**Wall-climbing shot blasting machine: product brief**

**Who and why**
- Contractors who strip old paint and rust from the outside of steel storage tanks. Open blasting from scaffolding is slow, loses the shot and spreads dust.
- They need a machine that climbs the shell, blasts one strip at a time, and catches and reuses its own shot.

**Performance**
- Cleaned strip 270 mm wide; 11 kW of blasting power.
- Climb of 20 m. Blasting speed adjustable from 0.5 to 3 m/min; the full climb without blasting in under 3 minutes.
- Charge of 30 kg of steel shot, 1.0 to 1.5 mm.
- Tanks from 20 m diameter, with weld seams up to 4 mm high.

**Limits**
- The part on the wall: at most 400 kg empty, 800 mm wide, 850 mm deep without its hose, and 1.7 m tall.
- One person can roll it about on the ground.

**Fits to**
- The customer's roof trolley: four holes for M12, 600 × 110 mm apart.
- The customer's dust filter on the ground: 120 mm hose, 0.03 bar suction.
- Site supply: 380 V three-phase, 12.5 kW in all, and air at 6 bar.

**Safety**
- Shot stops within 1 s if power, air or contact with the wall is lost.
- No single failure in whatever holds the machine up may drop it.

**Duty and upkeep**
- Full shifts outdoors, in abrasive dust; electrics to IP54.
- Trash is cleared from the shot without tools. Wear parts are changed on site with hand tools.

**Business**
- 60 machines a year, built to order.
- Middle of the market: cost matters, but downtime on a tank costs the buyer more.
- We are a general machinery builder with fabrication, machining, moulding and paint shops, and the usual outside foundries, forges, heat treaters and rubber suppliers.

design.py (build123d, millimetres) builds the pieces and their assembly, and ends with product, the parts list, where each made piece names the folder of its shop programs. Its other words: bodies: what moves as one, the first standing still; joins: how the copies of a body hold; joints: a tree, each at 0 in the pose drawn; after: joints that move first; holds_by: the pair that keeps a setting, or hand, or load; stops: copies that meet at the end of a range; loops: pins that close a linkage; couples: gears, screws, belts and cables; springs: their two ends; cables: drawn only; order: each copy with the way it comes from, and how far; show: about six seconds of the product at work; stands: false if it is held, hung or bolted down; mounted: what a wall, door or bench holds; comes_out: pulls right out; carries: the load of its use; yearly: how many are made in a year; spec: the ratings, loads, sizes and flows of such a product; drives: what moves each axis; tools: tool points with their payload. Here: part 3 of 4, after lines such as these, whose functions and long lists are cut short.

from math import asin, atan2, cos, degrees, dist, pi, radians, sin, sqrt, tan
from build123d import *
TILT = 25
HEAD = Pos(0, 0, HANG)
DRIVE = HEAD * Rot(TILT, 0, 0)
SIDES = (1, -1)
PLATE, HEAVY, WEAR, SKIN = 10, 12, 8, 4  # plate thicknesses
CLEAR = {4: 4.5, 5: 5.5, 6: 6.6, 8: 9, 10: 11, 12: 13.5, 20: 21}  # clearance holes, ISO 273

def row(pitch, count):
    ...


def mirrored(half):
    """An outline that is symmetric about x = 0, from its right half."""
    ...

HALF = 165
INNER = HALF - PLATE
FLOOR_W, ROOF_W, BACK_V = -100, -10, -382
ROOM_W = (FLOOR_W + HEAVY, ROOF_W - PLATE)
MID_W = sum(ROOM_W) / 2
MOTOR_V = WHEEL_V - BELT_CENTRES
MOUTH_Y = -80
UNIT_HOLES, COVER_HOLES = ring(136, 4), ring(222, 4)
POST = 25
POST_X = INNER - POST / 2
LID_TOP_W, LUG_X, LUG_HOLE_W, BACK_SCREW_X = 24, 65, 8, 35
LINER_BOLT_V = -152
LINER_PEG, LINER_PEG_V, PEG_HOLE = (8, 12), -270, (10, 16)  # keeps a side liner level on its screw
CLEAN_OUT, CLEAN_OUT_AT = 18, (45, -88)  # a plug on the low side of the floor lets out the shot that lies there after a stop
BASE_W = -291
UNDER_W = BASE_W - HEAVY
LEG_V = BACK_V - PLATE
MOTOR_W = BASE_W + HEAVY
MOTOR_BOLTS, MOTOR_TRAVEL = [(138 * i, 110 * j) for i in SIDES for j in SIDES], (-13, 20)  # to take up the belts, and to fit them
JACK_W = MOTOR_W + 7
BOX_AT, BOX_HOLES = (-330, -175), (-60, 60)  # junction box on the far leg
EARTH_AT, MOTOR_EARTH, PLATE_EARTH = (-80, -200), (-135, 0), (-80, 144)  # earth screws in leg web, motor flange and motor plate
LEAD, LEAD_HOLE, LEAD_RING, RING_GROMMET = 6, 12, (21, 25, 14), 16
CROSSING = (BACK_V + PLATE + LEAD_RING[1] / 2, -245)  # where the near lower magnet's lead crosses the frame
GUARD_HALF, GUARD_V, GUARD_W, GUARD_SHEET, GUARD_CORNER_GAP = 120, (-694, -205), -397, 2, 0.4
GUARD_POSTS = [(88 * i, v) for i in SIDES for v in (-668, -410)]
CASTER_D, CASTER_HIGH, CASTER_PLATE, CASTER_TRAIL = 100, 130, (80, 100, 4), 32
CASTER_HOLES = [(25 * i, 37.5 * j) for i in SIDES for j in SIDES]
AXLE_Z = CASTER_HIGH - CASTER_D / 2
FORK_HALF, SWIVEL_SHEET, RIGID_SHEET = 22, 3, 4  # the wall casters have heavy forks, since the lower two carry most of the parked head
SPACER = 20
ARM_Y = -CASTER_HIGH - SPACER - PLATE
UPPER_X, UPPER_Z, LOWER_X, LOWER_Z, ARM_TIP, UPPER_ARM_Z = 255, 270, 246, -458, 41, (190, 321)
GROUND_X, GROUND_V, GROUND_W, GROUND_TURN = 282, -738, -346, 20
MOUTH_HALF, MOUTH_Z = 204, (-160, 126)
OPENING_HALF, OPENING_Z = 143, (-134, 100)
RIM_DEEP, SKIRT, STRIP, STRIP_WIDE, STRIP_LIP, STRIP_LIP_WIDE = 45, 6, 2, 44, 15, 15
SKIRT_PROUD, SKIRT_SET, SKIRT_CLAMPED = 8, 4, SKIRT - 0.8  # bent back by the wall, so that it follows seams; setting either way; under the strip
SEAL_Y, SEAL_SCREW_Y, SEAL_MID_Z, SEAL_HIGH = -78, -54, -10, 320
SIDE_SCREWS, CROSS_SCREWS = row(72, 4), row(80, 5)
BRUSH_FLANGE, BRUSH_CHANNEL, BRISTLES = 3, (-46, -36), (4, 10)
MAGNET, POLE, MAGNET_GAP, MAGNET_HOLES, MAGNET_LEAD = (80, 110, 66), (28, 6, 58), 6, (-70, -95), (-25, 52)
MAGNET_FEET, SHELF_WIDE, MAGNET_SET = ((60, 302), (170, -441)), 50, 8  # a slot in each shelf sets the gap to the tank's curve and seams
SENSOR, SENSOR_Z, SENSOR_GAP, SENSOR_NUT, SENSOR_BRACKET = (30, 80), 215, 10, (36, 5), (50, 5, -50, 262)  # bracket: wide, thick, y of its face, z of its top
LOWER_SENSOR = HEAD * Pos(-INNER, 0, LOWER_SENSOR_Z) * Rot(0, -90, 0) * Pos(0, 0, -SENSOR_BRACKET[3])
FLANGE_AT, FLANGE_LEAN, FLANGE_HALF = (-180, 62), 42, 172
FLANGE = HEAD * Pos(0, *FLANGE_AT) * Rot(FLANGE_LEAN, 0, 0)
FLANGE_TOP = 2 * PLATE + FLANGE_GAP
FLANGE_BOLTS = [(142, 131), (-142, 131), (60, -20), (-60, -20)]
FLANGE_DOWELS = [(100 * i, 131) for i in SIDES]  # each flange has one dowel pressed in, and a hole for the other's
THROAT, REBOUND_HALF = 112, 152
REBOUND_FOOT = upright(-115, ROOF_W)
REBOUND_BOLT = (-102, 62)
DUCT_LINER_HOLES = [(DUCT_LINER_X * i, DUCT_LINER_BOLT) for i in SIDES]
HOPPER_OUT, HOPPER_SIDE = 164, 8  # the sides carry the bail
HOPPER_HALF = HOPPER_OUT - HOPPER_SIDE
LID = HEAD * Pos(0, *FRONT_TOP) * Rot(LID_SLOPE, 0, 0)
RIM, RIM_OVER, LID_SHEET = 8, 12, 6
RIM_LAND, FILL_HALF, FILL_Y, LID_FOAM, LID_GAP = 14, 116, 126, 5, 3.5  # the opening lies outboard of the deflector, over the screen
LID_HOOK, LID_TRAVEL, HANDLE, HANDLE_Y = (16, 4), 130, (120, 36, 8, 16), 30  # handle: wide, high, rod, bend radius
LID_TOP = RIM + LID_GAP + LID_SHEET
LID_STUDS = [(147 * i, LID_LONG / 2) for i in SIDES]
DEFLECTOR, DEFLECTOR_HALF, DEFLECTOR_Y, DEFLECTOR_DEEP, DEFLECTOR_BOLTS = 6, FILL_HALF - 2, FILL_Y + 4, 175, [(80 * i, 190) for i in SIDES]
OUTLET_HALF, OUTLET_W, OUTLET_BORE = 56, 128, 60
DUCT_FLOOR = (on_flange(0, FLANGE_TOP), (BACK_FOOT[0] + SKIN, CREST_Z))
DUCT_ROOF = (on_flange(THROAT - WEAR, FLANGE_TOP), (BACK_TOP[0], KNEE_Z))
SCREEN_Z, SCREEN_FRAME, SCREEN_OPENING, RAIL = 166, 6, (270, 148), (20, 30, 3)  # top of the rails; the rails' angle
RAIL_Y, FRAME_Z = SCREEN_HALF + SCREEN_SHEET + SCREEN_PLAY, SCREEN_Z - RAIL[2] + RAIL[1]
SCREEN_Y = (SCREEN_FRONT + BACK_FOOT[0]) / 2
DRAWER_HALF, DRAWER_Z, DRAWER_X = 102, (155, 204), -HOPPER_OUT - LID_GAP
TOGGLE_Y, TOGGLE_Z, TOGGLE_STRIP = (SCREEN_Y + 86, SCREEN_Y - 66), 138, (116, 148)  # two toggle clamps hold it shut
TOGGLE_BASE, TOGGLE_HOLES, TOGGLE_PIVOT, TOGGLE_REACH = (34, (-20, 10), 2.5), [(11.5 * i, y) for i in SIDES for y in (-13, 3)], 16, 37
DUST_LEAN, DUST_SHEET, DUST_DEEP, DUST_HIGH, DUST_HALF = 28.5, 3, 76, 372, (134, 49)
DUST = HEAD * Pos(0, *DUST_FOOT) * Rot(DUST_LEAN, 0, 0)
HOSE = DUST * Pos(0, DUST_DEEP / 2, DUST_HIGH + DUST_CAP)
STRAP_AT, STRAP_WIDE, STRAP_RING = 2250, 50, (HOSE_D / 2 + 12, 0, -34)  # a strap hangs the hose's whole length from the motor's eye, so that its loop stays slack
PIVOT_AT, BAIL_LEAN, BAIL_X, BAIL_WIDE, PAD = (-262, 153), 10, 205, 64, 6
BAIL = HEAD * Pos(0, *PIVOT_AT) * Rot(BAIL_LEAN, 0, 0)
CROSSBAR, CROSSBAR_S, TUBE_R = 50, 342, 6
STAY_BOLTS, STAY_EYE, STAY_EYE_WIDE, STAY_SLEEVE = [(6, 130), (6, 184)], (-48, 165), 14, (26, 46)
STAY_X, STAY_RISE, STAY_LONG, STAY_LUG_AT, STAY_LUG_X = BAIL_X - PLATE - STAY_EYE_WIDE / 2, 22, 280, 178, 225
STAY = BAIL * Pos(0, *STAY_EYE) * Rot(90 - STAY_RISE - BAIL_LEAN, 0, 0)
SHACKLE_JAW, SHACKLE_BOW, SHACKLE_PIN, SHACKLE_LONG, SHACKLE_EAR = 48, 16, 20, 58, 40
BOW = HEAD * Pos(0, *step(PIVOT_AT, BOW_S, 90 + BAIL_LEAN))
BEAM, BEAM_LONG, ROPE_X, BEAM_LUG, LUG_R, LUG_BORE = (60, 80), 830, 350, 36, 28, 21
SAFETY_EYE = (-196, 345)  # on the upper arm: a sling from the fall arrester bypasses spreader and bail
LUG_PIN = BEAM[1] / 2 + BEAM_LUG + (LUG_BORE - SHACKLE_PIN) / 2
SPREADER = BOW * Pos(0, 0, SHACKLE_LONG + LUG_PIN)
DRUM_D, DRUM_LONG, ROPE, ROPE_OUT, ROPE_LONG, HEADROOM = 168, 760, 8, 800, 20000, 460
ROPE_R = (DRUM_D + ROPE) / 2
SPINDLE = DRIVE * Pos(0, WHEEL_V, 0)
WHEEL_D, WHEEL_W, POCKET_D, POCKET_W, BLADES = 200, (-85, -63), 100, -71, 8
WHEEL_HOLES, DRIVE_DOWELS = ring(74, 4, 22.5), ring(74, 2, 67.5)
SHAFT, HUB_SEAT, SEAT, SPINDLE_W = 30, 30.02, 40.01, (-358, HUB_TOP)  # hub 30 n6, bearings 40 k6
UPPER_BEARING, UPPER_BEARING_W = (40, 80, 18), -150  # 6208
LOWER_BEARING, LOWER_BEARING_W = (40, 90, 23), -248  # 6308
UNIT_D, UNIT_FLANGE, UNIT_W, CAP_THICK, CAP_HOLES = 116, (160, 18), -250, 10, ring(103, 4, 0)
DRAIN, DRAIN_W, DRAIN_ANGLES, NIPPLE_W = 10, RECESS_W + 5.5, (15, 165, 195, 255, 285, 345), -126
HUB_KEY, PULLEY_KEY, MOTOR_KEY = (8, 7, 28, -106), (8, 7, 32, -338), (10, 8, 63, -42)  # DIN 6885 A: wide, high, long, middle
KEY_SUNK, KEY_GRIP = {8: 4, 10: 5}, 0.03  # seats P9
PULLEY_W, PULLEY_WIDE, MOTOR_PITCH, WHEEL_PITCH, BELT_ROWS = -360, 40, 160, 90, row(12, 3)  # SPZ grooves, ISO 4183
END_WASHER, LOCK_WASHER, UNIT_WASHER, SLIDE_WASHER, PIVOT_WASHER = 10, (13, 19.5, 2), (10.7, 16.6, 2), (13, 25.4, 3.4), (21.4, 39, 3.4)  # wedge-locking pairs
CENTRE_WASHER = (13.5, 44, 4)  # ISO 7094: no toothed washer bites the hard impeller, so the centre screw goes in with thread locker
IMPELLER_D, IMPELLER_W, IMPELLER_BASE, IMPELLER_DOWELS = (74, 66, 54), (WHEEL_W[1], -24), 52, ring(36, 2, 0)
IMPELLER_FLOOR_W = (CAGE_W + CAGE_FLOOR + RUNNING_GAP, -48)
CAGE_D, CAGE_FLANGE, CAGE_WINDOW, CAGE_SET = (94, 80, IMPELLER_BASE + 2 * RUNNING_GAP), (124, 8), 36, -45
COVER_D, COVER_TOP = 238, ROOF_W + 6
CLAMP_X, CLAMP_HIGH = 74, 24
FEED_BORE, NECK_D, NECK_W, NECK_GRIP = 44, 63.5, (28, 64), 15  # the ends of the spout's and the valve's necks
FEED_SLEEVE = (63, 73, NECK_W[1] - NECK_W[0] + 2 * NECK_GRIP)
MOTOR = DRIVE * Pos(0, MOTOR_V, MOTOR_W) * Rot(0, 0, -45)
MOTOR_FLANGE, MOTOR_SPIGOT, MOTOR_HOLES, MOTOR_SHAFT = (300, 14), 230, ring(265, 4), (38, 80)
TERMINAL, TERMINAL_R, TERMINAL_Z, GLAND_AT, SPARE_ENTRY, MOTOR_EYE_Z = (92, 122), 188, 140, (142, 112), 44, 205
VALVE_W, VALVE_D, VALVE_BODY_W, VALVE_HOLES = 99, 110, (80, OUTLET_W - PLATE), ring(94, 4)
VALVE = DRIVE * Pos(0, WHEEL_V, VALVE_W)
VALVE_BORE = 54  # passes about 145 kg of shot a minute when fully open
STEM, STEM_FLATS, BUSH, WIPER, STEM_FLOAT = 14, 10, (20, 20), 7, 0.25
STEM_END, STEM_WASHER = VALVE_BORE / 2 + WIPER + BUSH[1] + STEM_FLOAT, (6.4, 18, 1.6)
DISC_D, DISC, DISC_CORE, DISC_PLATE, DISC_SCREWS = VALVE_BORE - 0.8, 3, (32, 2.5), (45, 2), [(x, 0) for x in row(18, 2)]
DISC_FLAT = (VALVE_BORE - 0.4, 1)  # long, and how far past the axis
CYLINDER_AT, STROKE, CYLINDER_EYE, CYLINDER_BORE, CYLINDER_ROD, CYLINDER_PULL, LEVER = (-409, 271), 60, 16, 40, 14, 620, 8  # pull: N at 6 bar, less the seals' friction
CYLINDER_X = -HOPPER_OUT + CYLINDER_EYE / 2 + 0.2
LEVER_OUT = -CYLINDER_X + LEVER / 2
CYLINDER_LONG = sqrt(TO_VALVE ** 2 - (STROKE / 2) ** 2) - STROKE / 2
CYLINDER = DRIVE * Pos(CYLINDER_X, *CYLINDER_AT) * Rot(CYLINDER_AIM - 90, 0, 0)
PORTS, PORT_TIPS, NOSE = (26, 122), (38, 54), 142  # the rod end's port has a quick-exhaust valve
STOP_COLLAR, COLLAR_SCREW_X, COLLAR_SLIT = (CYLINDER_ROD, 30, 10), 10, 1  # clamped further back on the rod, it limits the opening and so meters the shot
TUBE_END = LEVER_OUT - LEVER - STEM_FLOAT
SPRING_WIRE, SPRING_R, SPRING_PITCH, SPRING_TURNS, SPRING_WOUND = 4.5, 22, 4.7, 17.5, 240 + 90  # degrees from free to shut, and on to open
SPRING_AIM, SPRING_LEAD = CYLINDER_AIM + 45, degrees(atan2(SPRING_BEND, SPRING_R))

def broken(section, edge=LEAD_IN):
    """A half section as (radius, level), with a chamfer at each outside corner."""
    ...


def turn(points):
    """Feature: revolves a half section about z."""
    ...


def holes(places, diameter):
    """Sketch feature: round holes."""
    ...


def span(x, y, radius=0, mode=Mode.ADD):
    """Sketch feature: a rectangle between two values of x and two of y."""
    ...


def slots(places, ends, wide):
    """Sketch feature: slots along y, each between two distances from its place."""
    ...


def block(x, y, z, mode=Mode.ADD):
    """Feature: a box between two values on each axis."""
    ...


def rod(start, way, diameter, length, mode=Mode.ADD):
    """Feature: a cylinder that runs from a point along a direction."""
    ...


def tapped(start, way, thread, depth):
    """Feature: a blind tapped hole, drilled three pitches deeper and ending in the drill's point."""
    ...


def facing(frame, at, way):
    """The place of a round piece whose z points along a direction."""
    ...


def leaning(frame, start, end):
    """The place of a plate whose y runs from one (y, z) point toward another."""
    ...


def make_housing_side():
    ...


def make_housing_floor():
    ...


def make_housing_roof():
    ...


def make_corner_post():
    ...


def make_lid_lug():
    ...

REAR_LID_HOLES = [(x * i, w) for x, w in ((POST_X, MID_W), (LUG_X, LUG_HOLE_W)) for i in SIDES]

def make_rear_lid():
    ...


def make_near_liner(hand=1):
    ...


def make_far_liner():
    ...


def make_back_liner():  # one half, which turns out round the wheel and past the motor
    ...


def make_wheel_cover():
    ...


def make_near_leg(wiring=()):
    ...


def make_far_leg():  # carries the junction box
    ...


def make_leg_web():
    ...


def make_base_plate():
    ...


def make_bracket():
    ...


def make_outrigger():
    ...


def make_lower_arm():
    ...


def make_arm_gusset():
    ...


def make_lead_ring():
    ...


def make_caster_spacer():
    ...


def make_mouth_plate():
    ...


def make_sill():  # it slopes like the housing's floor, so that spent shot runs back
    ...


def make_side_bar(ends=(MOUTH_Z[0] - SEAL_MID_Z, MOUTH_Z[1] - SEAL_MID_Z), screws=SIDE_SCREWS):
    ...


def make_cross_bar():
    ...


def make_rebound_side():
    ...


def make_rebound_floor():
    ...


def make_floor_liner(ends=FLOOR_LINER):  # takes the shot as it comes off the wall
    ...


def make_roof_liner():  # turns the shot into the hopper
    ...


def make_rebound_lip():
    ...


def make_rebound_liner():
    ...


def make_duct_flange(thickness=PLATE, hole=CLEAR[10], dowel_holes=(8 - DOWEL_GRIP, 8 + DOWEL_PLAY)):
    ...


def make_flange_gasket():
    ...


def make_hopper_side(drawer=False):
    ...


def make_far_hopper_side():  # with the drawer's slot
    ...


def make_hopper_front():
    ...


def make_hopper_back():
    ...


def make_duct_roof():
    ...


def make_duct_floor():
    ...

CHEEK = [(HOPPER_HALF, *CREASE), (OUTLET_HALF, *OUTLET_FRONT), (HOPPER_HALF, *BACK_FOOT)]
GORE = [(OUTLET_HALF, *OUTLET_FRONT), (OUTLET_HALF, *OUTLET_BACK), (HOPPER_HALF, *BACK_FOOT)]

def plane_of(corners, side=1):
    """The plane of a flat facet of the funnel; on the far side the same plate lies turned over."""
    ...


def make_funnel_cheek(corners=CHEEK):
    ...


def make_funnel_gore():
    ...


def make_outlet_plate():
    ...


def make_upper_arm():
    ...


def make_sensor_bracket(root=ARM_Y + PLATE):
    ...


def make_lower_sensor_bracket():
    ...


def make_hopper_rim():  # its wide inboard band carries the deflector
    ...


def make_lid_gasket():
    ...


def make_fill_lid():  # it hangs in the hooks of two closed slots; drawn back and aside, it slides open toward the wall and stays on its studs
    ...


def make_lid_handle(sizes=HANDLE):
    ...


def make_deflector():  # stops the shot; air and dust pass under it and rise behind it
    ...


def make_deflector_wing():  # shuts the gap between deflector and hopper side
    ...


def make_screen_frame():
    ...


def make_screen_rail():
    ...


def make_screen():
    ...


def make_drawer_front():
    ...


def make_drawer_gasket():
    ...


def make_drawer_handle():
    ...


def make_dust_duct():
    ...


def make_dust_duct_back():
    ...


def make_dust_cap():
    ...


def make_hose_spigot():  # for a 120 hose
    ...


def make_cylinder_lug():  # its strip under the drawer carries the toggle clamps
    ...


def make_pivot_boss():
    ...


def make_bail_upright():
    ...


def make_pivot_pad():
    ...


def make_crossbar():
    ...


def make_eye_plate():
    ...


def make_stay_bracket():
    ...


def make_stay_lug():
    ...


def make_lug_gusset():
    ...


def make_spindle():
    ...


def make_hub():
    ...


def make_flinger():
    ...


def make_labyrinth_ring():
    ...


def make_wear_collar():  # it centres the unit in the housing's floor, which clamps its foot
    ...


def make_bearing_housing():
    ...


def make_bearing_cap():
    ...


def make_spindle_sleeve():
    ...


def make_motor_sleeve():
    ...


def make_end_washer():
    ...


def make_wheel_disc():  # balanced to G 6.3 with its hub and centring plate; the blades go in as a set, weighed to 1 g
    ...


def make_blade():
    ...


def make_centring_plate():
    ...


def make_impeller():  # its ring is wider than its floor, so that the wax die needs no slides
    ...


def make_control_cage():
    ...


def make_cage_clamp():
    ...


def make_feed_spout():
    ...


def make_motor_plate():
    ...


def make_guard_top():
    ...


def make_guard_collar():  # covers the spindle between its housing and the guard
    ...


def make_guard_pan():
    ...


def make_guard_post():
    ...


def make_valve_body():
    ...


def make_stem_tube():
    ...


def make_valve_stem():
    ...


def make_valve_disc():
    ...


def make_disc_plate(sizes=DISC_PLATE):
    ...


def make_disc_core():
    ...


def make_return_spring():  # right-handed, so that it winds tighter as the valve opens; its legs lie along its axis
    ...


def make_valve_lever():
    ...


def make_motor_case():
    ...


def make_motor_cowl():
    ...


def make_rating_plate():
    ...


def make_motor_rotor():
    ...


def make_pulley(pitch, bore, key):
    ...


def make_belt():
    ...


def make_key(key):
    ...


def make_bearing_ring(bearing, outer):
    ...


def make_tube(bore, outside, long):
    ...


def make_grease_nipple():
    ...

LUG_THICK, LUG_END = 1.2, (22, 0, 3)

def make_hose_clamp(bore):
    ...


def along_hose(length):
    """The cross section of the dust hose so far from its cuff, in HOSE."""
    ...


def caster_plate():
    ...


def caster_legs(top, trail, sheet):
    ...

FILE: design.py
def make_rigid_fork():
    with BuildPart() as part:
        caster_legs(0, 0, RIGID_SHEET)
        caster_plate()
    return part.part


def make_swivel_plate():
    with BuildPart() as part:
        caster_plate()
        rod((0, 0, CASTER_PLATE[2]), (0, 0, 1), 58, 8)
    return part.part


def make_swivel_fork():
    with BuildPart() as part:
        caster_legs(19, CASTER_TRAIL, SWIVEL_SHEET)
        rod((0, 0, CASTER_PLATE[2] + 8.1), (0, 0, 1), 64, 9.9)
    return part.part


def make_caster_wheel(sheet):
    r, hub = CASTER_D / 2, FORK_HALF - sheet - 0.2
    with BuildPart() as part:
        with BuildSketch(Plane.XZ):
            Polygon(*[(x, z) for z, x in mirrored([(hub, 5.05), (hub, 12), (14, 13), (14, 17), (8, 19), (8, 32), (15, 35), (15, r)])], align=None)
            fillet(vertices().group_by(Axis.X)[-1], 10)
        revolve(axis=Axis.Z)
    return part.part


def make_magnet():  # its two poles look along y
    with BuildPart() as part:
        with BuildSketch(Plane.XZ.offset(POLE[1])):
            span((-MAGNET[0] / 2, MAGNET[0] / 2), (0, MAGNET[2]), 4)
        extrude(amount=MAGNET[1] - POLE[1])
        with Locations(*[((MAGNET[0] - POLE[0] - 6) / 2 * i, -POLE[1] / 2, MAGNET[2] / 2) for i in SIDES]):
            Box(*POLE)
        chamfer(edges().group_by(Axis.Y)[-1], 3)  # rides over a weld seam
        rod((MAGNET_LEAD[0], -MAGNET[1], MAGNET_LEAD[1]), (0, -1, 0), 15, 12)
        for y in MAGNET_HOLES:
            tapped((0, y, 0), (0, 0, 1), 8, 14)
    return part.part


def make_wall_sensor():
    with BuildPart() as part:
        turn(broken([(0, -SENSOR[1] - 14), (14, -SENSOR[1] - 14), (14, -SENSOR[1]), (SENSOR[0], -SENSOR[1]), (SENSOR[0], -15), (SENSOR[0] - 2, -15), (SENSOR[0] - 2, 0), (0, 0)]))
    return part.part


def make_sensor_nut():
    with BuildPart() as part:
        hexagon(*SENSOR_NUT)
        rod((0, 0, 0), (0, 0, 1), SENSOR[0], SENSOR_NUT[1], Mode.SUBTRACT)
    return part.part


def make_brush_holder():
    with BuildPart() as part:
        with BuildSketch():
            span((-MOUTH_HALF, MOUTH_HALF), (SEAL_Y, BRUSH_CHANNEL[1]))
            slots([(x, SEAL_SCREW_Y) for x in CROSS_SCREWS], (-SKIRT_SET, SKIRT_SET), CLEAR[6])
        extrude(amount=BRUSH_FLANGE)
        block((-MOUTH_HALF, MOUTH_HALF), BRUSH_CHANNEL, (0, BRISTLES[1] + 2))
        block((2 - MOUTH_HALF, MOUTH_HALF - 2), (BRUSH_CHANNEL[0] + 2, 0), BRISTLES, Mode.SUBTRACT)  # the channel's ends are pinched shut
    return part.part


def make_brush():
    with BuildPart() as part:
        block((-MOUTH_HALF, MOUTH_HALF), (BRUSH_CHANNEL[1], SKIRT_PROUD), BRISTLES)
        block((2 - MOUTH_HALF, MOUTH_HALF - 2), (BRUSH_CHANNEL[0] + 2, BRUSH_CHANNEL[1]), BRISTLES)
    return part.part


BOX_GLANDS = row(16, 6)


def make_junction_box():
    with BuildPart() as part:
        with BuildSketch():
            RectangleRounded(64, 104, 6)
        extrude(amount=40)
        chamfer(faces().sort_by(Axis.Z)[-1].edges(), 2)
        with BuildSketch():
            RectangleRounded(24, BOX_HOLES[1] - BOX_HOLES[0] + 16, 5)
            holes([(0, y) for y in BOX_HOLES], CLEAR[5])
        extrude(amount=4)
        for y in BOX_GLANDS:
            rod((32, y, 22), (1, 0, 0), 12, 16)
        rod((-32, 0, 24), (-1, 0, 0), 19, 18)
    return part.part


def make_cylinder_barrel():
    bore, guide = CYLINDER_BORE / 2, CYLINDER_ROD / 2 + 0.05
    cap, tube = bore + 2, bore + 0.8
    with BuildPart() as part:
        turn([(0, 15), (cap, 15), (cap, 36), (tube, 36), (tube, 112), (cap, 112), (cap, 132), (12, 132), (12, NOSE), (guide, NOSE), (guide, 50 + STROKE), (bore, 50 + STROKE), (bore, 40), (0, 40)])
        with BuildSketch(Plane.YZ):
            Circle(12)
            span((-12, 12), (0, 15))
            holes([(0, 0)], 10.1)
        extrude(amount=CYLINDER_EYE / 2, both=True)
        for z, tip in zip(PORTS, PORT_TIPS):  # push-in fittings for 6 mm tube
            rod((0, bore, z), (0, 1, 0), 13, tip - bore)
        block((-10, 10), (cap + 3, PORT_TIPS[1] - 10), (PORTS[1] - 10, PORTS[1] + 10))  # quick-exhaust valve and its silencer
        rod((0, PORT_TIPS[1] - 20, PORTS[1] - 10), (0, 0, -1), 12, 20)
    return part.part


def make_cylinder_rod():
    piston, r = CYLINDER_BORE / 2 - 0.1, CYLINDER_ROD / 2
    with BuildPart() as part:
        turn([(0, 40), (piston, 40), (piston, 50), (r, 50), (r, CYLINDER_LONG - 42), (9, CYLINDER_LONG - 42), (9, CYLINDER_LONG - 38), (0, CYLINDER_LONG - 38)])
        block((-10, 10), (-10, 10), (CYLINDER_LONG - 38, CYLINDER_LONG + 12))
        block((-5, 5), (-10, 10), (CYLINDER_LONG - 30, CYLINDER_LONG + 12), Mode.SUBTRACT)
        rod((-10, 0, CYLINDER_LONG), (1, 0, 0), 10.1, 20, Mode.SUBTRACT)
    return part.part


def make_stop_collar():  # one half
    with BuildPart() as part:
        with BuildSketch():
            Circle(STOP_COLLAR[1] / 2)
            holes([(0, 0)], STOP_COLLAR[0])
            span((-STOP_COLLAR[1], STOP_COLLAR[1]), (-STOP_COLLAR[1], COLLAR_SLIT / 2), mode=Mode.SUBTRACT)
        extrude(amount=STOP_COLLAR[2] / 2, both=True)
        rod((-COLLAR_SCREW_X, 0, 0), (0, 1, 0), 4, STOP_COLLAR[1], Mode.SUBTRACT)
        rod((COLLAR_SCREW_X, 0, 0), (0, 1, 0), CLEAR[4], STOP_COLLAR[1], Mode.SUBTRACT)
        rod((COLLAR_SCREW_X, 5, 0), (0, 1, 0), 7.5, STOP_COLLAR[1], Mode.SUBTRACT)
    return part.part


def make_toggle_base():
    wide, ends, thick = TOGGLE_BASE
    with BuildPart() as part:
        with BuildSketch(Plane.YZ):
            Polygon((ends[0] + 2, 0), (ends[1], 0), (ends[1], 30), (4, 35), (-12, 33), (-12, 16), align=None)
            fillet([p for p in vertices() if p.Y > 20], 4)
        extrude(amount=6.5, both=True)
        block((-4.2, 4.2), (-8, 2 * ends[1]), (thick, 40), Mode.SUBTRACT)
        rod((-7, 0, TOGGLE_PIVOT), (1, 0, 0), 5, 14)
        with BuildSketch():
            span((-wide / 2, wide / 2), ends, 3)
            holes(TOGGLE_HOLES, CLEAR[5])
        extrude(amount=thick)
        with BuildSketch(Plane.XY.offset(29)) as grip:
            Polygon((0, -9), (4, -9), (6.5, -22), (6.5, -39), (4, -43), (0, -43), align=None)
        revolve(grip.sketch, Axis((0, 0, 29), (0, 1, 0)))
    return part.part


def make_toggle_arm():  # with its spindle, set to squeeze the gasket by 30%
    tip = LID_GAP + LID_SHEET - WEAR
    with BuildPart() as part:
        with BuildSketch(Plane.YZ):
            with Locations((0, TOGGLE_PIVOT)):
                SlotCenterPoint((TOGGLE_REACH / 2 + 1, 0), (0, 0), 11)
            holes([(0, TOGGLE_PIVOT)], 5.1)
        extrude(amount=4, both=True)
        for diameter, ends in ((6, (tip, 50)), (12, (tip, tip + 4)), (10, (TOGGLE_PIVOT - 9, TOGGLE_PIVOT + 9))):  # spindle, pad, nuts
            rod((0, TOGGLE_REACH, ends[0]), (0, 0, 1), diameter, ends[1] - ends[0])
    return part.part


def make_clean_out_plug():
    with BuildPart() as part:
        turn([*shank(CLEAN_OUT, HEAVY), (CLEAN_OUT / 2, 0), (11.5, 0), (11.5, 4), (0, 4)])
        socket(4, 8, 7.5)
    return part.part


def make_stay():  # a threaded rod in a rod eye, with its jam nut
    jam_nut = make_nut(12)
    with BuildPart() as part:
        with BuildSketch(Plane.YZ):
            Circle(12.5)
        extrude(amount=STAY_EYE_WIDE / 2, both=True)
        rod((0, 0, 0), (0, 0, 1), 12, STAY_LONG)
        rod((0, 0, STAY_SLEEVE[0]), (0, 0, 1), 18, STAY_SLEEVE[1] - STAY_SLEEVE[0])
        with Locations((0, 0, STAY_SLEEVE[1])):
            add(jam_nut)
        rod((-STAY_EYE_WIDE, 0, 0), (1, 0, 0), 12.2, 2 * STAY_EYE_WIDE, Mode.SUBTRACT)
    return part.part


def make_shackle():
    r = (SHACKLE_JAW + SHACKLE_BOW) / 2
    with BuildPart() as part:
        with BuildLine(Plane.YZ):
            Line((r, SHACKLE_LONG - 14), (r, 0))
            ThreePointArc((r, 0), (0, -r), (-r, 0))
            Line((-r, 0), (-r, SHACKLE_LONG - 14))
        with BuildSketch(Plane((0, r, SHACKLE_LONG - 14))):
            Circle(SHACKLE_BOW / 2)
        sweep()
        for side, bore in zip(SIDES, (SHACKLE_PIN, SHACKLE_PIN + 0.6)):
            rod((0, side * (SHACKLE_JAW / 2 - 0.5), SHACKLE_LONG), (0, side, 0), SHACKLE_EAR, SHACKLE_BOW + 1)
            rod((0, 0, SHACKLE_LONG), (0, side, 0), bore, SHACKLE_JAW, Mode.SUBTRACT)
    return part.part


SHACKLE_WIDE = SHACKLE_JAW + 2 * SHACKLE_BOW + 1


def make_shackle_pin():
    with BuildPart() as part:
        turn(broken([(0, -SHACKLE_WIDE), (SHACKLE_PIN, -SHACKLE_WIDE), (SHACKLE_PIN, 0), (28, 0), (28, 5), (0, 5)]))
        with BuildSketch(Plane.XZ):
            with Locations((0, 13)):
                Circle(12)
                Circle(4, mode=Mode.SUBTRACT)
        extrude(amount=4, both=True)
    return part.part


WINCH_CHEEK, ARRESTER_MOUTH = DRUM_LONG / 2 + 16, -130
WINCH_PLUG = (-WINCH_CHEEK - 85, 330, 110)


def make_winch():  # frame, gearbox, brake motor, limit switch and fall arrester
    with BuildPart() as part:
        for side in SIDES:
            with BuildSketch(Plane.YZ.offset(side * WINCH_CHEEK)):
                Polygon((-110, -130), (300, -130), (300, -70), (90, 130), (-110, 130), align=None)
                fillet(vertices().group_by(Axis.Y)[-1], 70)
            extrude(amount=side * HEAVY)
            rod((side * WINCH_CHEEK, 0, 0), (side, 0, 0), 110, 36)
        for y in (150, 260):  # feet, bolted to the roof trolley
            block((-WINCH_CHEEK, WINCH_CHEEK), (y - 30, y + 30), (-130, -90))
            block((-WINCH_CHEEK, WINCH_CHEEK), (y - 24, y + 24), (-124, -90), Mode.SUBTRACT)
            for x in row(600, 2):
                rod((x, y, -130), (0, 0, 1), CLEAR[12], 6, Mode.SUBTRACT)
        rod((-WINCH_CHEEK, 125, 60), (1, 0, 0), 24, 2 * WINCH_CHEEK)
        rod((-38, 0, 0), (1, 0, 0), 224, 76)
        block((-30, 30), (0, 126), (-100, 60))
        rod((0, -ROPE_R, 0), (0, 0, -1), 30, -ARRESTER_MOUTH)
        with BuildSketch(Plane.YZ.offset(-WINCH_CHEEK - 30)):
            span((-115, 115), (-115, 165), 35)
        extrude(amount=-110)
        gear = Vector(WINCH_PLUG[0], 115, WINCH_PLUG[2])
        for start, diameter, long in ((0, 190, 14), (14, 140, 150), (150, 172, 65)):
            rod(gear + Vector(0, start, 0), (0, 1, 0), diameter, long)
        for k in range(18):
            rod(gear + Vector(0, 30, 0) + Vector(74, 0, 0).rotate(Axis.Y, 20 * k), (0, 1, 0), 13, 121)
        block((gear.X - 45, gear.X + 45), (150, 245), (gear.Z + 60, gear.Z + 125))
        block((WINCH_CHEEK + 36, WINCH_CHEEK + 100), (-45, 45), (-45, 55))
        rod((-WINCH_CHEEK - 120, 0, 0), (1, 0, 0), 42.1, 2 * WINCH_CHEEK + 155, Mode.SUBTRACT)
    return part.part


def make_winch_drum():  # with the wound ropes
    half = DRUM_LONG / 2
    starts = [58 + 8.2 * k for k in range(40)]  # 36 working turns and 3 dead ones
    turns = [p for z in starts[:-1] for p in ((DRUM_D / 2, z), (DRUM_D / 2 + ROPE - 2, z + 2), (DRUM_D / 2 + ROPE - 2, z + 6.2))]
    outside = [(21, 42), (112, 42), (112, 52), (DRUM_D / 2, 52), *turns, (DRUM_D / 2, starts[-1]), (DRUM_D / 2, half), (112, half), (112, half + 10), (30, half + 10), (30, WINCH_CHEEK - 0.2), (21, WINCH_CHEEK - 0.2)]
    with BuildPart() as part:
        turn([(0, -WINCH_CHEEK - 115), (21, -WINCH_CHEEK - 115), *[(r, -z) for r, z in reversed(outside)], *outside, (21, WINCH_CHEEK + 30), (0, WINCH_CHEEK + 30)])
    return part.part


PLUG_HIGH, PLUG_ENTRIES = 90, ((28, 20), (-2, 9), (-22, 6), (-37, 6))  # motor, magnets and sensors, two air tubes: place and diameter


def make_service_plug():  # keyed, with pegs for a locking lever
    with BuildPart() as part:
        with BuildSketch():
            RectangleRounded(104, 46, 8)
        extrude(amount=-76)
        block((-40, 40), (-15, 15), (-PLUG_HIGH, -76))
        block((-40, -32), (9, 15), (-PLUG_HIGH, -76), Mode.SUBTRACT)
        for x, lead in PLUG_ENTRIES:
            rod((x, 0, 0), (0, 0, 1), lead + 8, 16)
            rod((x, 0, 16), (0, 0, -1), lead + 0.5, 16, Mode.SUBTRACT)
        rod((0, -30, -66), (0, 1, 0), 8, 60)
    return part.part


# ================================================================ fasteners
HEX = {5: (8, 3.5, 4.7), 6: (10, 4, 5.2), 8: (13, 5.3, 6.8), 10: (16, 6.4, 8.4), 12: (18, 7.5, 10.8), 20: (30, 12.5, 18)}  # flats, head, nut
WASHER = {8: (8.4, 16, 1.6), 10: (10.5, 20, 2), 12: (13, 24, 2.5)}
SOCKET = {4: (7, 3), 5: (8.5, 4), 6: (10, 5), 8: (13, 6), 10: (16, 8), 12: (18, 10)}  # head, key
NUT, THICK = {d: size[2] for d, size in HEX.items()}, {d: size[2] for d, size in WASHER.items()}


def hexagon(flats, high):
    corner, edge = flats / sqrt(3), flats * 0.062
    turn([(0, 0), (flats / 2, 0), (corner + 0.01, edge), (corner + 0.01, high - edge), (flats / 2, high), (0, high)])
    with BuildSketch() as outline:
        RegularPolygon(corner, 6)
    extrude(outline.sketch, amount=high, mode=Mode.INTERSECT)


def socket(level, key, deep):
    with BuildSketch(Plane.XY.offset(level)) as outline:
        RegularPolygon(key / 2, 6, major_radius=False)
    extrude(outline.sketch, amount=-deep, mode=Mode.SUBTRACT)


def shank(d, long):
    return [(0, -long), (d / 2 - 0.6, -long), (d / 2, 0.6 - long)]


def make_hex_screw(d, long):
    with BuildPart() as part:
        hexagon(*HEX[d][:2])
        turn([*shank(d, long), (d / 2, 0), (0, 0)])
    return part.part


def make_cap_screw(d, long):
    r = SOCKET[d][0] / 2
    with BuildPart() as part:
        turn([*shank(d, long), (d / 2, 0), (r, 0), (r, 0.9 * d), (0.9 * r, d), (0, d)])
        socket(d, SOCKET[d][1], 0.55 * d)
    return part.part


def make_countersunk_screw(d, long):
    with BuildPart() as part:
        turn([*shank(d, long), (d / 2, -0.62 * d), (1.12 * d, 0), (0, 0)])
        socket(0, {8: 5, 10: 6, 12: 8}[d], 0.44 * d)
    return part.part


def make_stud(d, long, key=0):
    with BuildPart() as part:
        turn([*shank(d, long), (d / 2, 0), (0, 0)])
        if key:
            socket(0, key, d)
    return part.part


def make_nut(d, locking=False):
    with BuildPart() as part:
        hexagon(HEX[d][0], NUT[d])
        if locking:
            turn([(0, NUT[d]), (0.47 * HEX[d][0], NUT[d]), (0.4 * HEX[d][0], NUT[d] + 0.3 * d), (0, NUT[d] + 0.3 * d)])
        rod((0, 0, 0), (0, 0, 1), d, 2 * d, Mode.SUBTRACT)
    return part.part


def make_wing_nut():
    with BuildPart() as part:
        turn([(0, 0), (10, 0), (8, 13), (0, 13)])
        with BuildSketch(Plane.XZ):
            Polygon((9, 4), (25, 23), (17, 26), (7, 13), align=None)
            mirror(about=Plane.YZ)
        extrude(amount=2, both=True)
        rod((0, 0, 0), (0, 0, 1), 10, 30, Mode.SUBTRACT)
    return part.part


def make_washer(d):
    return make_tube(*WASHER[d])


def make_dowel(d, long):
    with BuildPart() as part:
        turn(broken([(0, 0), (d, 0), (d, long), (0, long)]))
    return part.part


# ================================================================ places
X, Y, Z = Vector(1, 0, 0), Vector(0, 1, 0), Vector(0, 0, 1)
FLIP = {1: Rot(0, 0, 0), -1: Rot(0, 180, 0)}  # a flat plate turned over for the far side
SWAP = {1: Rot(0, 0, 0), -1: Rot(0, 0, 180)}
WALL_CASTERS = [HEAD * Pos(x * i, -CASTER_HIGH, z) * Rot(-90, 0, 0) for x, z in ((UPPER_X, UPPER_Z), (LOWER_X, LOWER_Z)) for i in SIDES]
GROUND_CASTERS = [DRIVE * Pos(GROUND_X * i, GROUND_V, GROUND_W) * Rot(180, 0, 0) for i in SIDES]
SWIVELS = [at * Rot(0, 0, -GROUND_TURN) for at in GROUND_CASTERS]
WALL_WHEELS = [at * Pos(0, 0, AXLE_Z) * Rot(0, 90, 0) for at in WALL_CASTERS]
GROUND_WHEELS = [at * Pos(0, CASTER_TRAIL, AXLE_Z) * Rot(0, 90, 0) for at in SWIVELS]
SIDE_SEALS = [HEAD * Pos(MOUTH_HALF * i, 0, SEAL_MID_Z) * Rot(0, 90 * i, 0) for i in SIDES]
CROSS_SEALS = [HEAD * Pos(0, 0, z) * FLIP[i] for i, z in zip(SIDES, MOUTH_Z[::-1])]
SEAL_SCREWS = [at * Pos(x, SEAL_SCREW_Y, SKIRT_CLAMPED + STRIP) for seals, screws in ((SIDE_SEALS, SIDE_SCREWS), (CROSS_SEALS[:1], CROSS_SCREWS)) for at in seals for x in screws]
MAGNETS = [HEAD * Pos(x * i, -MAGNET_GAP, z) for x, z in MAGNET_FEET for i in SIDES]
MAGNET_SEATS = [facing(at, (0, y, -WEAR), -Z) for at in MAGNETS for y in MAGNET_HOLES]
LEAD_RINGS = [HEAD * Pos(-185, ARM_Y + PLATE + LEAD_RING[1] / 2, 250), HEAD * Pos(-REBOUND_HALF - WEAR - LEAD_RING[1] / 2, -125, 20), facing(DRIVE, (90, *CROSSING), X)]
ROPES = (ROPE_X, -ROPE_X, 0)  # two working ropes and the fall arrester's
SHACKLES = [BOW, *[SPREADER * Pos(x, 0, LUG_PIN + SHACKLE_LONG) * Rot(0, 180, 0) for x in ROPES],
            HEAD * Pos(SAFETY_EYE[0], ARM_Y + PLATE / 2, SAFETY_EYE[1] + (LUG_BORE - SHACKLE_PIN) / 2 + SHACKLE_LONG) * Rot(180, 0, 0)]
REBOUND, ROOF, SCREEN = leaning(HEAD, REBOUND_FOOT, FLANGE_AT), leaning(HEAD, *DUCT_ROOF), HEAD * Pos(0, SCREEN_Y, SCREEN_Z)
STRAP = HOSE * along_hose(STRAP_AT).location * Rot(0, 0, 30)
STEM_AT = VALVE * Rot(0, -90, 0)
DISC_AT = VALVE * Pos(0, DISC_FLAT[1], 0) * Rot(90, 0, 0)
SPRING_AT = STEM_AT * Rot(0, 0, 90 - SPRING_AIM - SPRING_LEAD - 360 * SPRING_TURNS)
DRAWER = HEAD * Pos(DRAWER_X, SCREEN_Y, 0)
TOGGLES = [HEAD * Plane((-HOPPER_OUT - WEAR, y, TOGGLE_Z), x_dir=-Y, z_dir=-X).location for y in TOGGLE_Y]
SENSORS = [HEAD * Pos(0, 0, SENSOR_Z), LOWER_SENSOR * Pos(0, 0, SENSOR_Z)]
COLLAR_HALVES = [CYLINDER * Pos(0, 0, NOSE + STOP_COLLAR[2] / 2) * SWAP[i] for i in SIDES]
BOX = DRIVE * Plane((-HALF, *BOX_AT), x_dir=Y, z_dir=-X).location
PLUG = Pos(58, -850, PLUG_HIGH) * Rot(0, 0, 80)
WEB_EARTH = DRIVE * Plane((EARTH_AT[0], BACK_V, EARTH_AT[1]), x_dir=-Z, z_dir=-Y).location
EARTHS = [MOTOR * Pos(*MOTOR_EARTH, MOTOR_FLANGE[1]) * Rot(0, 0, 180), DRIVE * Pos(0, MOTOR_V, MOTOR_W) * Pos(*PLATE_EARTH) * Rot(0, 0, 90),
          WEB_EARTH * Pos(0, 0, LUG_THICK) * Rot(0, 0, -70), WEB_EARTH]
PULLEYS = [DRIVE * Pos(0, MOTOR_V, PULLEY_W) * Rot(0, 0, -45), SPINDLE * Pos(0, 0, PULLEY_W)]

if __name__ == "__main__":
    nut8, nut10, nut12 = (make_nut(d) for d in (8, 10, 12))
    lock8, lock10, lock12 = (make_nut(d, True) for d in (8, 10, 12))
    shackle = make_shackle()

    def copies(piece, places):
        return [place * piece for place in places]

    def pair(frame, piece, x, y=0, z=0, over=False):
        """A piece on the near side and its twin on the far side."""
        return [frame * Pos(x * i, y, z) * FLIP[i if over else 1] * piece for i in SIDES]

    def outward(frame, piece, x, places):
        """Round pieces that point out of the near side, then out of the far side."""
        return [facing(frame, (x * i, *at), X * i) * piece for i in SIDES for at in places]

    def pattern(frame, piece, places, z, way=1):
        """Round pieces at the holes of a plate, pointing along its z or against it."""
        return [facing(frame, (*at, z), Z * way) * piece for at in places]

    assembly = Compound(children=[
        # wheel housing and frame, one weldment
        SPINDLE * Pos(0, 0, FLOOR_W) * make_housing_floor(),  # Housing floor-1
        SPINDLE * Pos(0, 0, ROOM_W[1]) * make_housing_roof(),  # Housing roof-1
        *pair(DRIVE, make_housing_side(), HALF - PLATE / 2),  # Housing side
        *pair(DRIVE, make_corner_post(), POST_X, BACK_V + POST / 2, MID_W),  # Corner post
        *pair(DRIVE, make_lid_lug(), LUG_X, BACK_V),  # Lid lug
        HEAD * Pos(0, MOUTH_Y, 0) * make_mouth_plate(),  # Mouth plate-1
        HEAD * Pos(0, MOUTH_Y + PLATE, OPENING_Z[0]) * Rot(TILT, 0, 0) * make_sill(),  # Sill-1
        *copies(make_side_bar(), [HEAD * Pos(x, 0, SEAL_MID_Z) * Rot(0, -90, 0) for x in (MOUTH_HALF - WEAR, -MOUTH_HALF)]),  # Side bar
        *copies(make_cross_bar(), CROSS_SEALS),  # Cross bar
        *pair(HEAD, make_rebound_side(), REBOUND_HALF + WEAR / 2),  # Rebound side
        REBOUND * make_rebound_floor(),  # Rebound floor-1
        FLANGE * Pos(0, THROAT, 0) * make_rebound_lip(),  # Rebound lip-1
        *copies(make_duct_flange(), [FLANGE, FLANGE * Pos(0, 0, FLANGE_TOP) * FLIP[-1]]),  # Duct flange
        DRIVE * Pos(HALF - PLATE / 2, 0, 0) * make_near_leg(),  # Near leg-1
        DRIVE * Pos(PLATE / 2 - HALF, 0, 0) * make_far_leg(),  # Far leg-1
        DRIVE * Pos(0, BACK_V, 0) * make_leg_web(),  # Leg web-1
        DRIVE * Pos(0, 0, BASE_W) * make_base_plate(),  # Base plate-1
        *pair(DRIVE, make_bracket(), HALF + PLATE / 2),  # Bracket
        *pair(DRIVE, make_outrigger(), GROUND_X, GROUND_V, UNDER_W - HEAVY / 2, over=True),  # Outrigger
        *copies(make_lower_arm(), [HEAD * Pos(LOWER_X * i, ARM_Y + PLATE / 2, LOWER_Z) * SWAP[i] for i in SIDES]),  # Lower arm
        *pair(HEAD, make_arm_gusset(), HALF, ARM_Y, LOWER_Z, over=True),  # Arm gusset
        *copies(make_lead_ring(), LEAD_RINGS),  # Lead ring
        LOWER_SENSOR * make_lower_sensor_bracket(),  # Lower sensor bracket-1
        *copies(make_dowel(*LINER_PEG), [facing(DRIVE, (INNER * i, LINER_PEG_V, MID_W), -X * i) for i in SIDES]),  # Liner peg
        # liners and rear lid
        DRIVE * Pos(0, 0, MID_W) * make_near_liner(),  # Near liner-1
        DRIVE * Pos(0, 0, MID_W) * make_far_liner(),  # Far liner-1
        *outward(DRIVE, make_hex_screw(10, 20), HALF, [(LINER_BOLT_V, MID_W)]),  # Liner screw
        *pair(SPINDLE, make_back_liner(), 0, 0, MID_W, over=True),  # Back liner
        *pair(HEAD, make_rebound_liner(), REBOUND_HALF - WEAR / 2),  # Rebound liner
        *outward(HEAD, make_hex_screw(8, 16), REBOUND_HALF + WEAR, [REBOUND_BOLT]),  # Rebound screw
        REBOUND * Pos(0, 0, -2 * WEAR) * make_floor_liner(),  # Floor liner-1
        *pattern(REBOUND, make_hex_screw(8, 16), DUCT_LINER_HOLES, 0),  # Floor liner screw
        DRIVE * Pos(0, BACK_V, 0) * make_rear_lid(),  # Rear lid-1
        *copies(make_hex_screw(10, 20), [facing(DRIVE, (x, LEG_V, w), -Y) for x, w in REAR_LID_HOLES]),  # Rear lid screw
        *copies(make_hex_screw(10, 25), [facing(DRIVE, (BACK_SCREW_X * i, LEG_V, MID_W), -Y) for i in SIDES]),  # Back liner screw
        facing(SPINDLE, (*CLEAN_OUT_AT, FLOOR_W), -Z) * make_clean_out_plug(),  # Clean-out plug-1
        # spindle unit
        SPINDLE * make_spindle(),  # Spindle-1
        SPINDLE * make_bearing_housing(),  # Bearing housing-1
        SPINDLE * Pos(0, 0, UPPER_BEARING_W) * make_bearing_ring(UPPER_BEARING, False),  # Upper inner ring-1
        SPINDLE * Pos(0, 0, UPPER_BEARING_W) * make_bearing_ring(UPPER_BEARING, True),  # Upper outer ring-1
        SPINDLE * Pos(0, 0, LOWER_BEARING_W) * make_bearing_ring(LOWER_BEARING, False),  # Lower inner ring-1
        SPINDLE * Pos(0, 0, LOWER_BEARING_W) * make_bearing_ring(LOWER_BEARING, True),  # Lower outer ring-1
        SPINDLE * make_bearing_cap(),  # Bearing cap-1
        *pattern(SPINDLE, make_cap_screw(6, 20), CAP_HOLES, UNIT_W - CAP_THICK, -1),  # Cap screw
        SPINDLE * make_labyrinth_ring(),  # Labyrinth ring-1
        SPINDLE * make_wear_collar(),  # Wear collar-1
        facing(SPINDLE, (0, UNIT_D / 2, NIPPLE_W), Y) * make_grease_nipple(),  # Grease nipple-1
        *pattern(SPINDLE, make_tube(*UNIT_WASHER), UNIT_HOLES, FLOOR_W - UNIT_FLANGE[1], -1),  # Unit washer
        *pattern(SPINDLE, make_cap_screw(10, 30), UNIT_HOLES, FLOOR_W - UNIT_FLANGE[1] - UNIT_WASHER[2], -1),  # Unit screw
        SPINDLE * Pos(SHAFT / 2 - KEY_SUNK[8], 0, HUB_KEY[3]) * make_key(HUB_KEY),  # Hub key-1
        SPINDLE * make_hub(),  # Hub-1
        SPINDLE * make_flinger(),  # Flinger-1
        # blast wheel and feed
        SPINDLE * make_wheel_disc(),  # Wheel disc-1
        *copies(make_blade(), [SPINDLE * Rot(0, 0, 360 * k / BLADES) for k in range(BLADES)]),  # Blade
        *pattern(SPINDLE, make_countersunk_screw(8, 25), WHEEL_HOLES, POCKET_W),  # Wheel screw
        SPINDLE * make_centring_plate(),  # Centring plate-1
        *pattern(SPINDLE, make_dowel(6, 16), DRIVE_DOWELS, POCKET_W - 9),  # Drive dowel
        *pattern(SPINDLE, make_dowel(6, 16), IMPELLER_DOWELS, POCKET_W),  # Impeller dowel
        SPINDLE * make_impeller(),  # Impeller-1

        SPINDLE * Pos(0, 0, IMPELLER_FLOOR_W[1]) * make_tube(*CENTRE_WASHER),  # Centre washer-1
        SPINDLE * Pos(0, 0, IMPELLER_FLOOR_W[1] + CENTRE_WASHER[2]) * make_cap_screw(12, 55),  # Centre screw-1
        SPINDLE * make_wheel_cover(),  # Wheel cover-1
        *pattern(SPINDLE, make_hex_screw(8, 16), COVER_HOLES, COVER_TOP),  # Cover screw
        SPINDLE * Rot(0, 0, CAGE_SET) * make_control_cage(),  # Control cage-1
        *copies(make_cage_clamp(), [SPINDLE * SWAP[i] * Pos(CLAMP_X, 0, COVER_TOP) for i in SIDES]),  # Cage clamp
        *pair(SPINDLE, make_hex_screw(8, 35), CLAMP_X, 0, COVER_TOP + CLAMP_HIGH),  # Clamp screw
        SPINDLE * make_feed_spout(),  # Feed spout-1
        SPINDLE * Pos(0, 0, NECK_W[0] - NECK_GRIP) * make_tube(*FEED_SLEEVE),  # Feed sleeve-1
        *copies(make_hose_clamp(FEED_SLEEVE[1]), [SPINDLE * Pos(0, 0, w - i * NECK_GRIP / 2) for i, w in zip(SIDES, NECK_W)]),  # Sleeve clamp
        # motor and belts
        MOTOR * make_motor_case(),  # Motor case-1
        MOTOR * make_motor_cowl(),  # Motor cowl-1
        MOTOR * Plane((TERMINAL_R, 0, TERMINAL_Z), x_dir=Y, z_dir=X).location * make_rating_plate(),  # Rating plate-1
        MOTOR * make_motor_rotor(),  # Motor rotor-1
        DRIVE * Pos(0, MOTOR_V, BASE_W) * make_motor_plate(),  # Motor plate-1
        *pattern(MOTOR, make_countersunk_screw(12, 45), MOTOR_HOLES, -HEAVY, -1),  # Motor screw
        *pattern(MOTOR, make_washer(12), MOTOR_HOLES, MOTOR_FLANGE[1]),  # Motor washer
        *pattern(MOTOR, lock12, MOTOR_HOLES, MOTOR_FLANGE[1] + THICK[12]),  # Motor nut
        *pattern(DRIVE * Pos(0, MOTOR_V, 0), make_tube(*SLIDE_WASHER), MOTOR_BOLTS, MOTOR_W),  # Slide washer
        *pattern(DRIVE * Pos(0, MOTOR_V, 0), make_hex_screw(12, 30), MOTOR_BOLTS, MOTOR_W + SLIDE_WASHER[2]),  # Slide screw
        facing(DRIVE, (0, MOTOR_V + MOTOR_FLANGE[0] / 2 + 90, JACK_W), Y) * make_hex_screw(12, 90),  # Jack screw-1
        facing(DRIVE, (0, BACK_V, JACK_W), -Y) * nut12,  # Jack nut-1
        MOTOR * Pos(MOTOR_SHAFT[0] / 2 - KEY_SUNK[10], 0, MOTOR_KEY[3]) * make_key(MOTOR_KEY),  # Motor key-1
        SPINDLE * Pos(SHAFT / 2 - KEY_SUNK[8], 0, PULLEY_KEY[3]) * make_key(PULLEY_KEY),  # Pulley key-1
        MOTOR * Pos(0, 0, -MOTOR_W) * make_motor_sleeve(),  # Motor sleeve-1
        SPINDLE * make_spindle_sleeve(),  # Spindle sleeve-1
        PULLEYS[0] * make_pulley(MOTOR_PITCH, MOTOR_SHAFT[0], MOTOR_KEY),  # Motor pulley-1
        PULLEYS[1] * make_pulley(WHEEL_PITCH, SHAFT, PULLEY_KEY),  # Wheel pulley-1
        *copies(make_end_washer(), PULLEYS),  # End washer
        *copies(make_tube(*LOCK_WASHER), [facing(at, (0, 0, -END_WASHER), -Z) for at in PULLEYS]),  # Lock washer
        *copies(make_hex_screw(12, 30), [facing(at, (0, 0, -END_WASHER - LOCK_WASHER[2]), -Z) for at in PULLEYS]),  # End screw
        *copies(make_belt(), [PULLEYS[1] * Pos(0, 0, PULLEY_WIDE / 2 + z) for z in BELT_ROWS]),  # Belt
        DRIVE * Pos(0, 0, UNDER_W) * make_guard_top(),  # Guard top-1
        SPINDLE * Pos(0, 0, UNDER_W) * make_guard_collar(),  # Guard collar-1
        *pattern(DRIVE, make_stud(8, 30), GUARD_POSTS, BASE_W - 1),  # Guard stud
        *pattern(DRIVE, make_guard_post(), GUARD_POSTS, GUARD_W + GUARD_SHEET),  # Guard post
        DRIVE * Pos(0, 0, GUARD_W + GUARD_SHEET) * make_guard_pan(),  # Guard pan-1
        *pattern(DRIVE, make_hex_screw(8, 16), GUARD_POSTS, GUARD_W, -1),  # Guard screw
        # hopper, one weldment
        HEAD * Pos(HOPPER_HALF + HOPPER_SIDE / 2, 0, 0) * make_hopper_side(),  # Hopper side-1
        HEAD * Pos(-HOPPER_HALF - HOPPER_SIDE / 2, 0, 0) * make_far_hopper_side(),  # Far hopper side-1
        HEAD * make_hopper_front(),  # Hopper front-1
        HEAD * make_hopper_back(),  # Hopper back-1
        HEAD * make_duct_roof(),  # Duct roof-1
        leaning(HEAD, *DUCT_FLOOR) * make_duct_floor(),  # Duct floor-1
        *copies(make_funnel_cheek(), [HEAD * plane_of(CHEEK, i).location for i in SIDES]),  # Funnel cheek
        *copies(make_funnel_gore(), [HEAD * plane_of(GORE, i).location for i in SIDES]),  # Funnel gore
        SPINDLE * Pos(0, 0, OUTLET_W) * make_outlet_plate(),  # Outlet plate-1
        HEAD * Pos(0, SCREEN_Y, FRAME_Z) * make_screen_frame(),  # Screen frame-1
        *copies(make_screen_rail(), [SCREEN * SWAP[i] * Pos(0, -RAIL_Y - RAIL[2], -RAIL[2]) for i in SIDES]),  # Screen rail
        LID * make_hopper_rim(),  # Hopper rim-1
        *copies(make_deflector_wing(), [LID * Pos(0, DEFLECTOR_Y + DEFLECTOR / 2, 0) * SWAP[i] for i in SIDES]),  # Deflector wing
        HEAD * Pos(0, ARM_Y, 0) * make_upper_arm(),  # Upper arm-1
        HEAD * make_sensor_bracket(),  # Sensor bracket-1
        *outward(HEAD, make_pivot_boss(), HOPPER_OUT, [PIVOT_AT]),  # Pivot boss
        *pair(STAY, make_stay_lug(), STAY_X, 0, STAY_LUG_AT, over=True),  # Stay lug
        *copies(make_lug_gusset(), [STAY * Pos(HOPPER_OUT * i, -22 - PAD / 2, STAY_LUG_AT + PLATE / 2) * SWAP[i] for i in SIDES]),  # Lug gusset
        HEAD * Pos(-HOPPER_OUT, 0, 0) * make_cylinder_lug(),  # Cylinder lug-1
        DUST * make_dust_duct(),  # Dust duct-1
        DUST * Pos(0, DUST_DEEP, 0) * make_dust_duct_back(),  # Dust duct back-1
        HOSE * make_dust_cap(),  # Dust cap-1
        HOSE * make_hose_spigot(),  # Hose spigot-1
        # separator, lid and flange
        SCREEN * make_screen(),  # Screen-1
        DRAWER * make_drawer_front(),  # Drawer front-1
        DRAWER * make_drawer_gasket(),  # Drawer gasket-1
        DRAWER * Plane((-LID_SHEET, 0, sum(DRAWER_Z) / 2), x_dir=Y, z_dir=-X).location * make_drawer_handle(),  # Drawer handle-1
        *copies(make_toggle_base(), TOGGLES),  # Toggle base
        *copies(make_toggle_arm(), TOGGLES),  # Toggle arm
        *copies(make_cap_screw(5, 10), [at * Pos(*hole, TOGGLE_BASE[2]) for at in TOGGLES for hole in TOGGLE_HOLES]),  # Toggle screw
        ROOF * make_roof_liner(),  # Roof liner-1
        *pattern(ROOF, make_hex_screw(8, 12), DUCT_LINER_HOLES, -SKIN, -1),  # Roof liner screw
        *pattern(LID, make_stud(10, 80), LID_STUDS, 78),  # Lid stud
        LID * Pos(0, 0, RIM) * make_lid_gasket(),  # Lid gasket-1
        LID * Pos(0, 0, RIM + LID_GAP) * make_fill_lid(),  # Fill lid-1
        LID * Pos(0, HANDLE_Y, LID_TOP) * make_lid_handle(),  # Lid handle-1
        LID * make_deflector(),  # Deflector-1
        *pattern(LID, make_countersunk_screw(8, 22), DEFLECTOR_BOLTS, RIM),  # Deflector screw
        *pattern(LID, nut8, DEFLECTOR_BOLTS, -DEFLECTOR, -1),  # Deflector nut
        *copies(make_wing_nut(), [LID * Pos(*at, LID_TOP) * Rot(0, 0, 90) for at in LID_STUDS]),  # Wing nut
        FLANGE * Pos(0, 0, PLATE) * make_flange_gasket(),  # Flange gasket-1
        *pattern(FLANGE, make_washer(10), FLANGE_BOLTS, PLATE),  # Flange stop
        *copies(make_dowel(8, 18), [facing(FLANGE, (*at, z), Z * i) for at, z, i in zip(FLANGE_DOWELS, (0, FLANGE_TOP), SIDES)]),  # Flange dowel
        *pattern(FLANGE, make_tube(*UNIT_WASHER), FLANGE_BOLTS, FLANGE_TOP),  # Flange washer
        *pattern(FLANGE, make_hex_screw(10, 35), FLANGE_BOLTS, FLANGE_TOP + UNIT_WASHER[2]),  # Flange screw
        *pattern(FLANGE, nut10, FLANGE_BOLTS, 0, -1),  # Flange nut
        # shot valve
        SPINDLE * make_valve_body(),  # Valve body-1
        *pattern(SPINDLE, make_cap_screw(6, 45), VALVE_HOLES, VALVE_BODY_W[0], -1),  # Valve screw
        *outward(VALVE, make_tube(STEM - 0.2, BUSH[0] + 0.2, WIPER), VALVE_BORE / 2, [(0, 0)]),  # Stem wiper
        *copies(make_tube(STEM + 0.08, *BUSH), [facing(VALVE, (x * i, 0, 0), X * i) for i, x in zip(SIDES, (VALVE_BORE / 2 + WIPER, TUBE_END - BUSH[1]))]),  # Valve bush
        STEM_AT * make_stem_tube(),  # Stem tube-1
        STEM_AT * make_valve_stem(),  # Valve stem-1
        *copies(make_disc_plate(), [DISC_AT * Pos(0, 0, z) for z in (0, DISC_PLATE[1] + DISC_CORE[1])]),  # Disc plate
        DISC_AT * Pos(0, 0, DISC_PLATE[1]) * make_disc_core(),  # Disc core-1
        DISC_AT * Pos(0, 0, DISC_PLATE[1] + DISC_CORE[1] / 2) * make_valve_disc(),  # Valve disc-1
        *pattern(DISC_AT, make_hex_screw(5, 12), DISC_SCREWS, 2 * DISC_PLATE[1] + DISC_CORE[1]),  # Disc screw
        facing(VALVE, (STEM_END, 0, 0), X) * make_tube(*STEM_WASHER),  # Stem washer-1
        facing(VALVE, (STEM_END + STEM_WASHER[2], 0, 0), X) * make_cap_screw(6, 16),  # Stem screw-1
        SPRING_AT * make_return_spring(),  # Return spring-1
        VALVE * Pos(CYLINDER_X, 0, 0) * make_valve_lever(),  # Valve lever-1
        STEM_AT * Pos(0, 0, LEVER_OUT) * make_tube(*STEM_WASHER),  # Lever washer-1
        STEM_AT * Pos(0, 0, LEVER_OUT + STEM_WASHER[2]) * make_cap_screw(6, 16),  # Lever screw-1
        CYLINDER * make_cylinder_barrel(),  # Cylinder barrel-1
        CYLINDER * make_cylinder_rod(),  # Cylinder rod-1
        *copies(make_stop_collar(), COLLAR_HALVES),  # Stop collar
        *copies(make_cap_screw(4, 12), [facing(at, (COLLAR_SCREW_X, 5, 0), Y) for at in COLLAR_HALVES]),  # Collar screw
        facing(CYLINDER, (CYLINDER_EYE / 2 + 0.2, 0, 0), X) * make_cap_screw(10, 50),  # Cylinder screw-1
        facing(DRIVE, (-HOPPER_OUT - WEAR, *CYLINDER_AT), -X) * lock10,  # Cylinder nut-1
        facing(CYLINDER, (-10, 0, CYLINDER_LONG), -X) * make_cap_screw(10, 35),  # Fork screw-1
        facing(CYLINDER, (10, 0, CYLINDER_LONG), X) * lock10,  # Fork nut-1
        # bail and stays
        *pair(BAIL, make_bail_upright(), BAIL_X + PLATE / 2),  # Bail upright
        *pair(BAIL, make_pivot_pad(), BAIL_X + PLATE + PAD / 2),  # Pivot pad
        BAIL * Pos(0, 0, CROSSBAR_S) * make_crossbar(),  # Crossbar-1
        BAIL * make_eye_plate(),  # Eye plate-1
        *outward(BAIL, make_tube(*PIVOT_WASHER), BAIL_X + PLATE + PAD, [(0, 0)]),  # Pivot washer
        *outward(BAIL, make_hex_screw(20, 50), BAIL_X + PLATE + PAD + PIVOT_WASHER[2], [(0, 0)]),  # Pivot screw
        *pair(BAIL, make_stay_bracket(), BAIL_X - PLATE / 2),  # Stay bracket
        *outward(BAIL, make_hex_screw(10, 20), BAIL_X + PLATE, STAY_BOLTS),  # Bracket screw
        *pair(STAY, make_stay(), STAY_X),  # Stay
        *outward(BAIL, make_hex_screw(12, 40), BAIL_X, [STAY_EYE]),  # Stay screw
        *copies(lock12, [facing(STAY, ((STAY_X - STAY_EYE_WIDE / 2) * i, 0, 0), -X * i) for i in SIDES]),  # Stay lock nut
        *copies(make_washer(12), [facing(STAY, (STAY_X * i, 0, STAY_LUG_AT + j * PLATE / 2), Z * j) for j in SIDES for i in SIDES]),  # Stay washer
        *copies(nut12, [facing(STAY, (STAY_X * i, 0, STAY_LUG_AT + j * (PLATE / 2 + THICK[12])), Z * j) for j in SIDES for i in SIDES]),  # Stay nut
        # casters
        *copies(make_caster_spacer(), WALL_CASTERS),  # Caster spacer
        *copies(make_rigid_fork(), WALL_CASTERS),  # Wall caster fork
        *copies(make_caster_wheel(RIGID_SHEET), WALL_WHEELS),  # Wall wheel
        *copies(make_hex_screw(8, 45), [facing(at, (*hole, CASTER_PLATE[2]), Z) for at in WALL_CASTERS for hole in CASTER_HOLES]),  # Caster screw
        *copies(lock8, [facing(at, (*hole, -SPACER - PLATE), -Z) for at in WALL_CASTERS for hole in CASTER_HOLES]),  # Caster nut
        *copies(make_swivel_plate(), GROUND_CASTERS),  # Ground caster plate
        *copies(make_swivel_fork(), SWIVELS),  # Ground caster fork
        *copies(make_caster_wheel(SWIVEL_SHEET), GROUND_WHEELS),  # Ground wheel
        *copies(make_hex_screw(8, 60), [facing(at, (*hole, GROUND_W - UNDER_W), -Z) for at in GROUND_CASTERS for hole in CASTER_HOLES]),  # Height screw
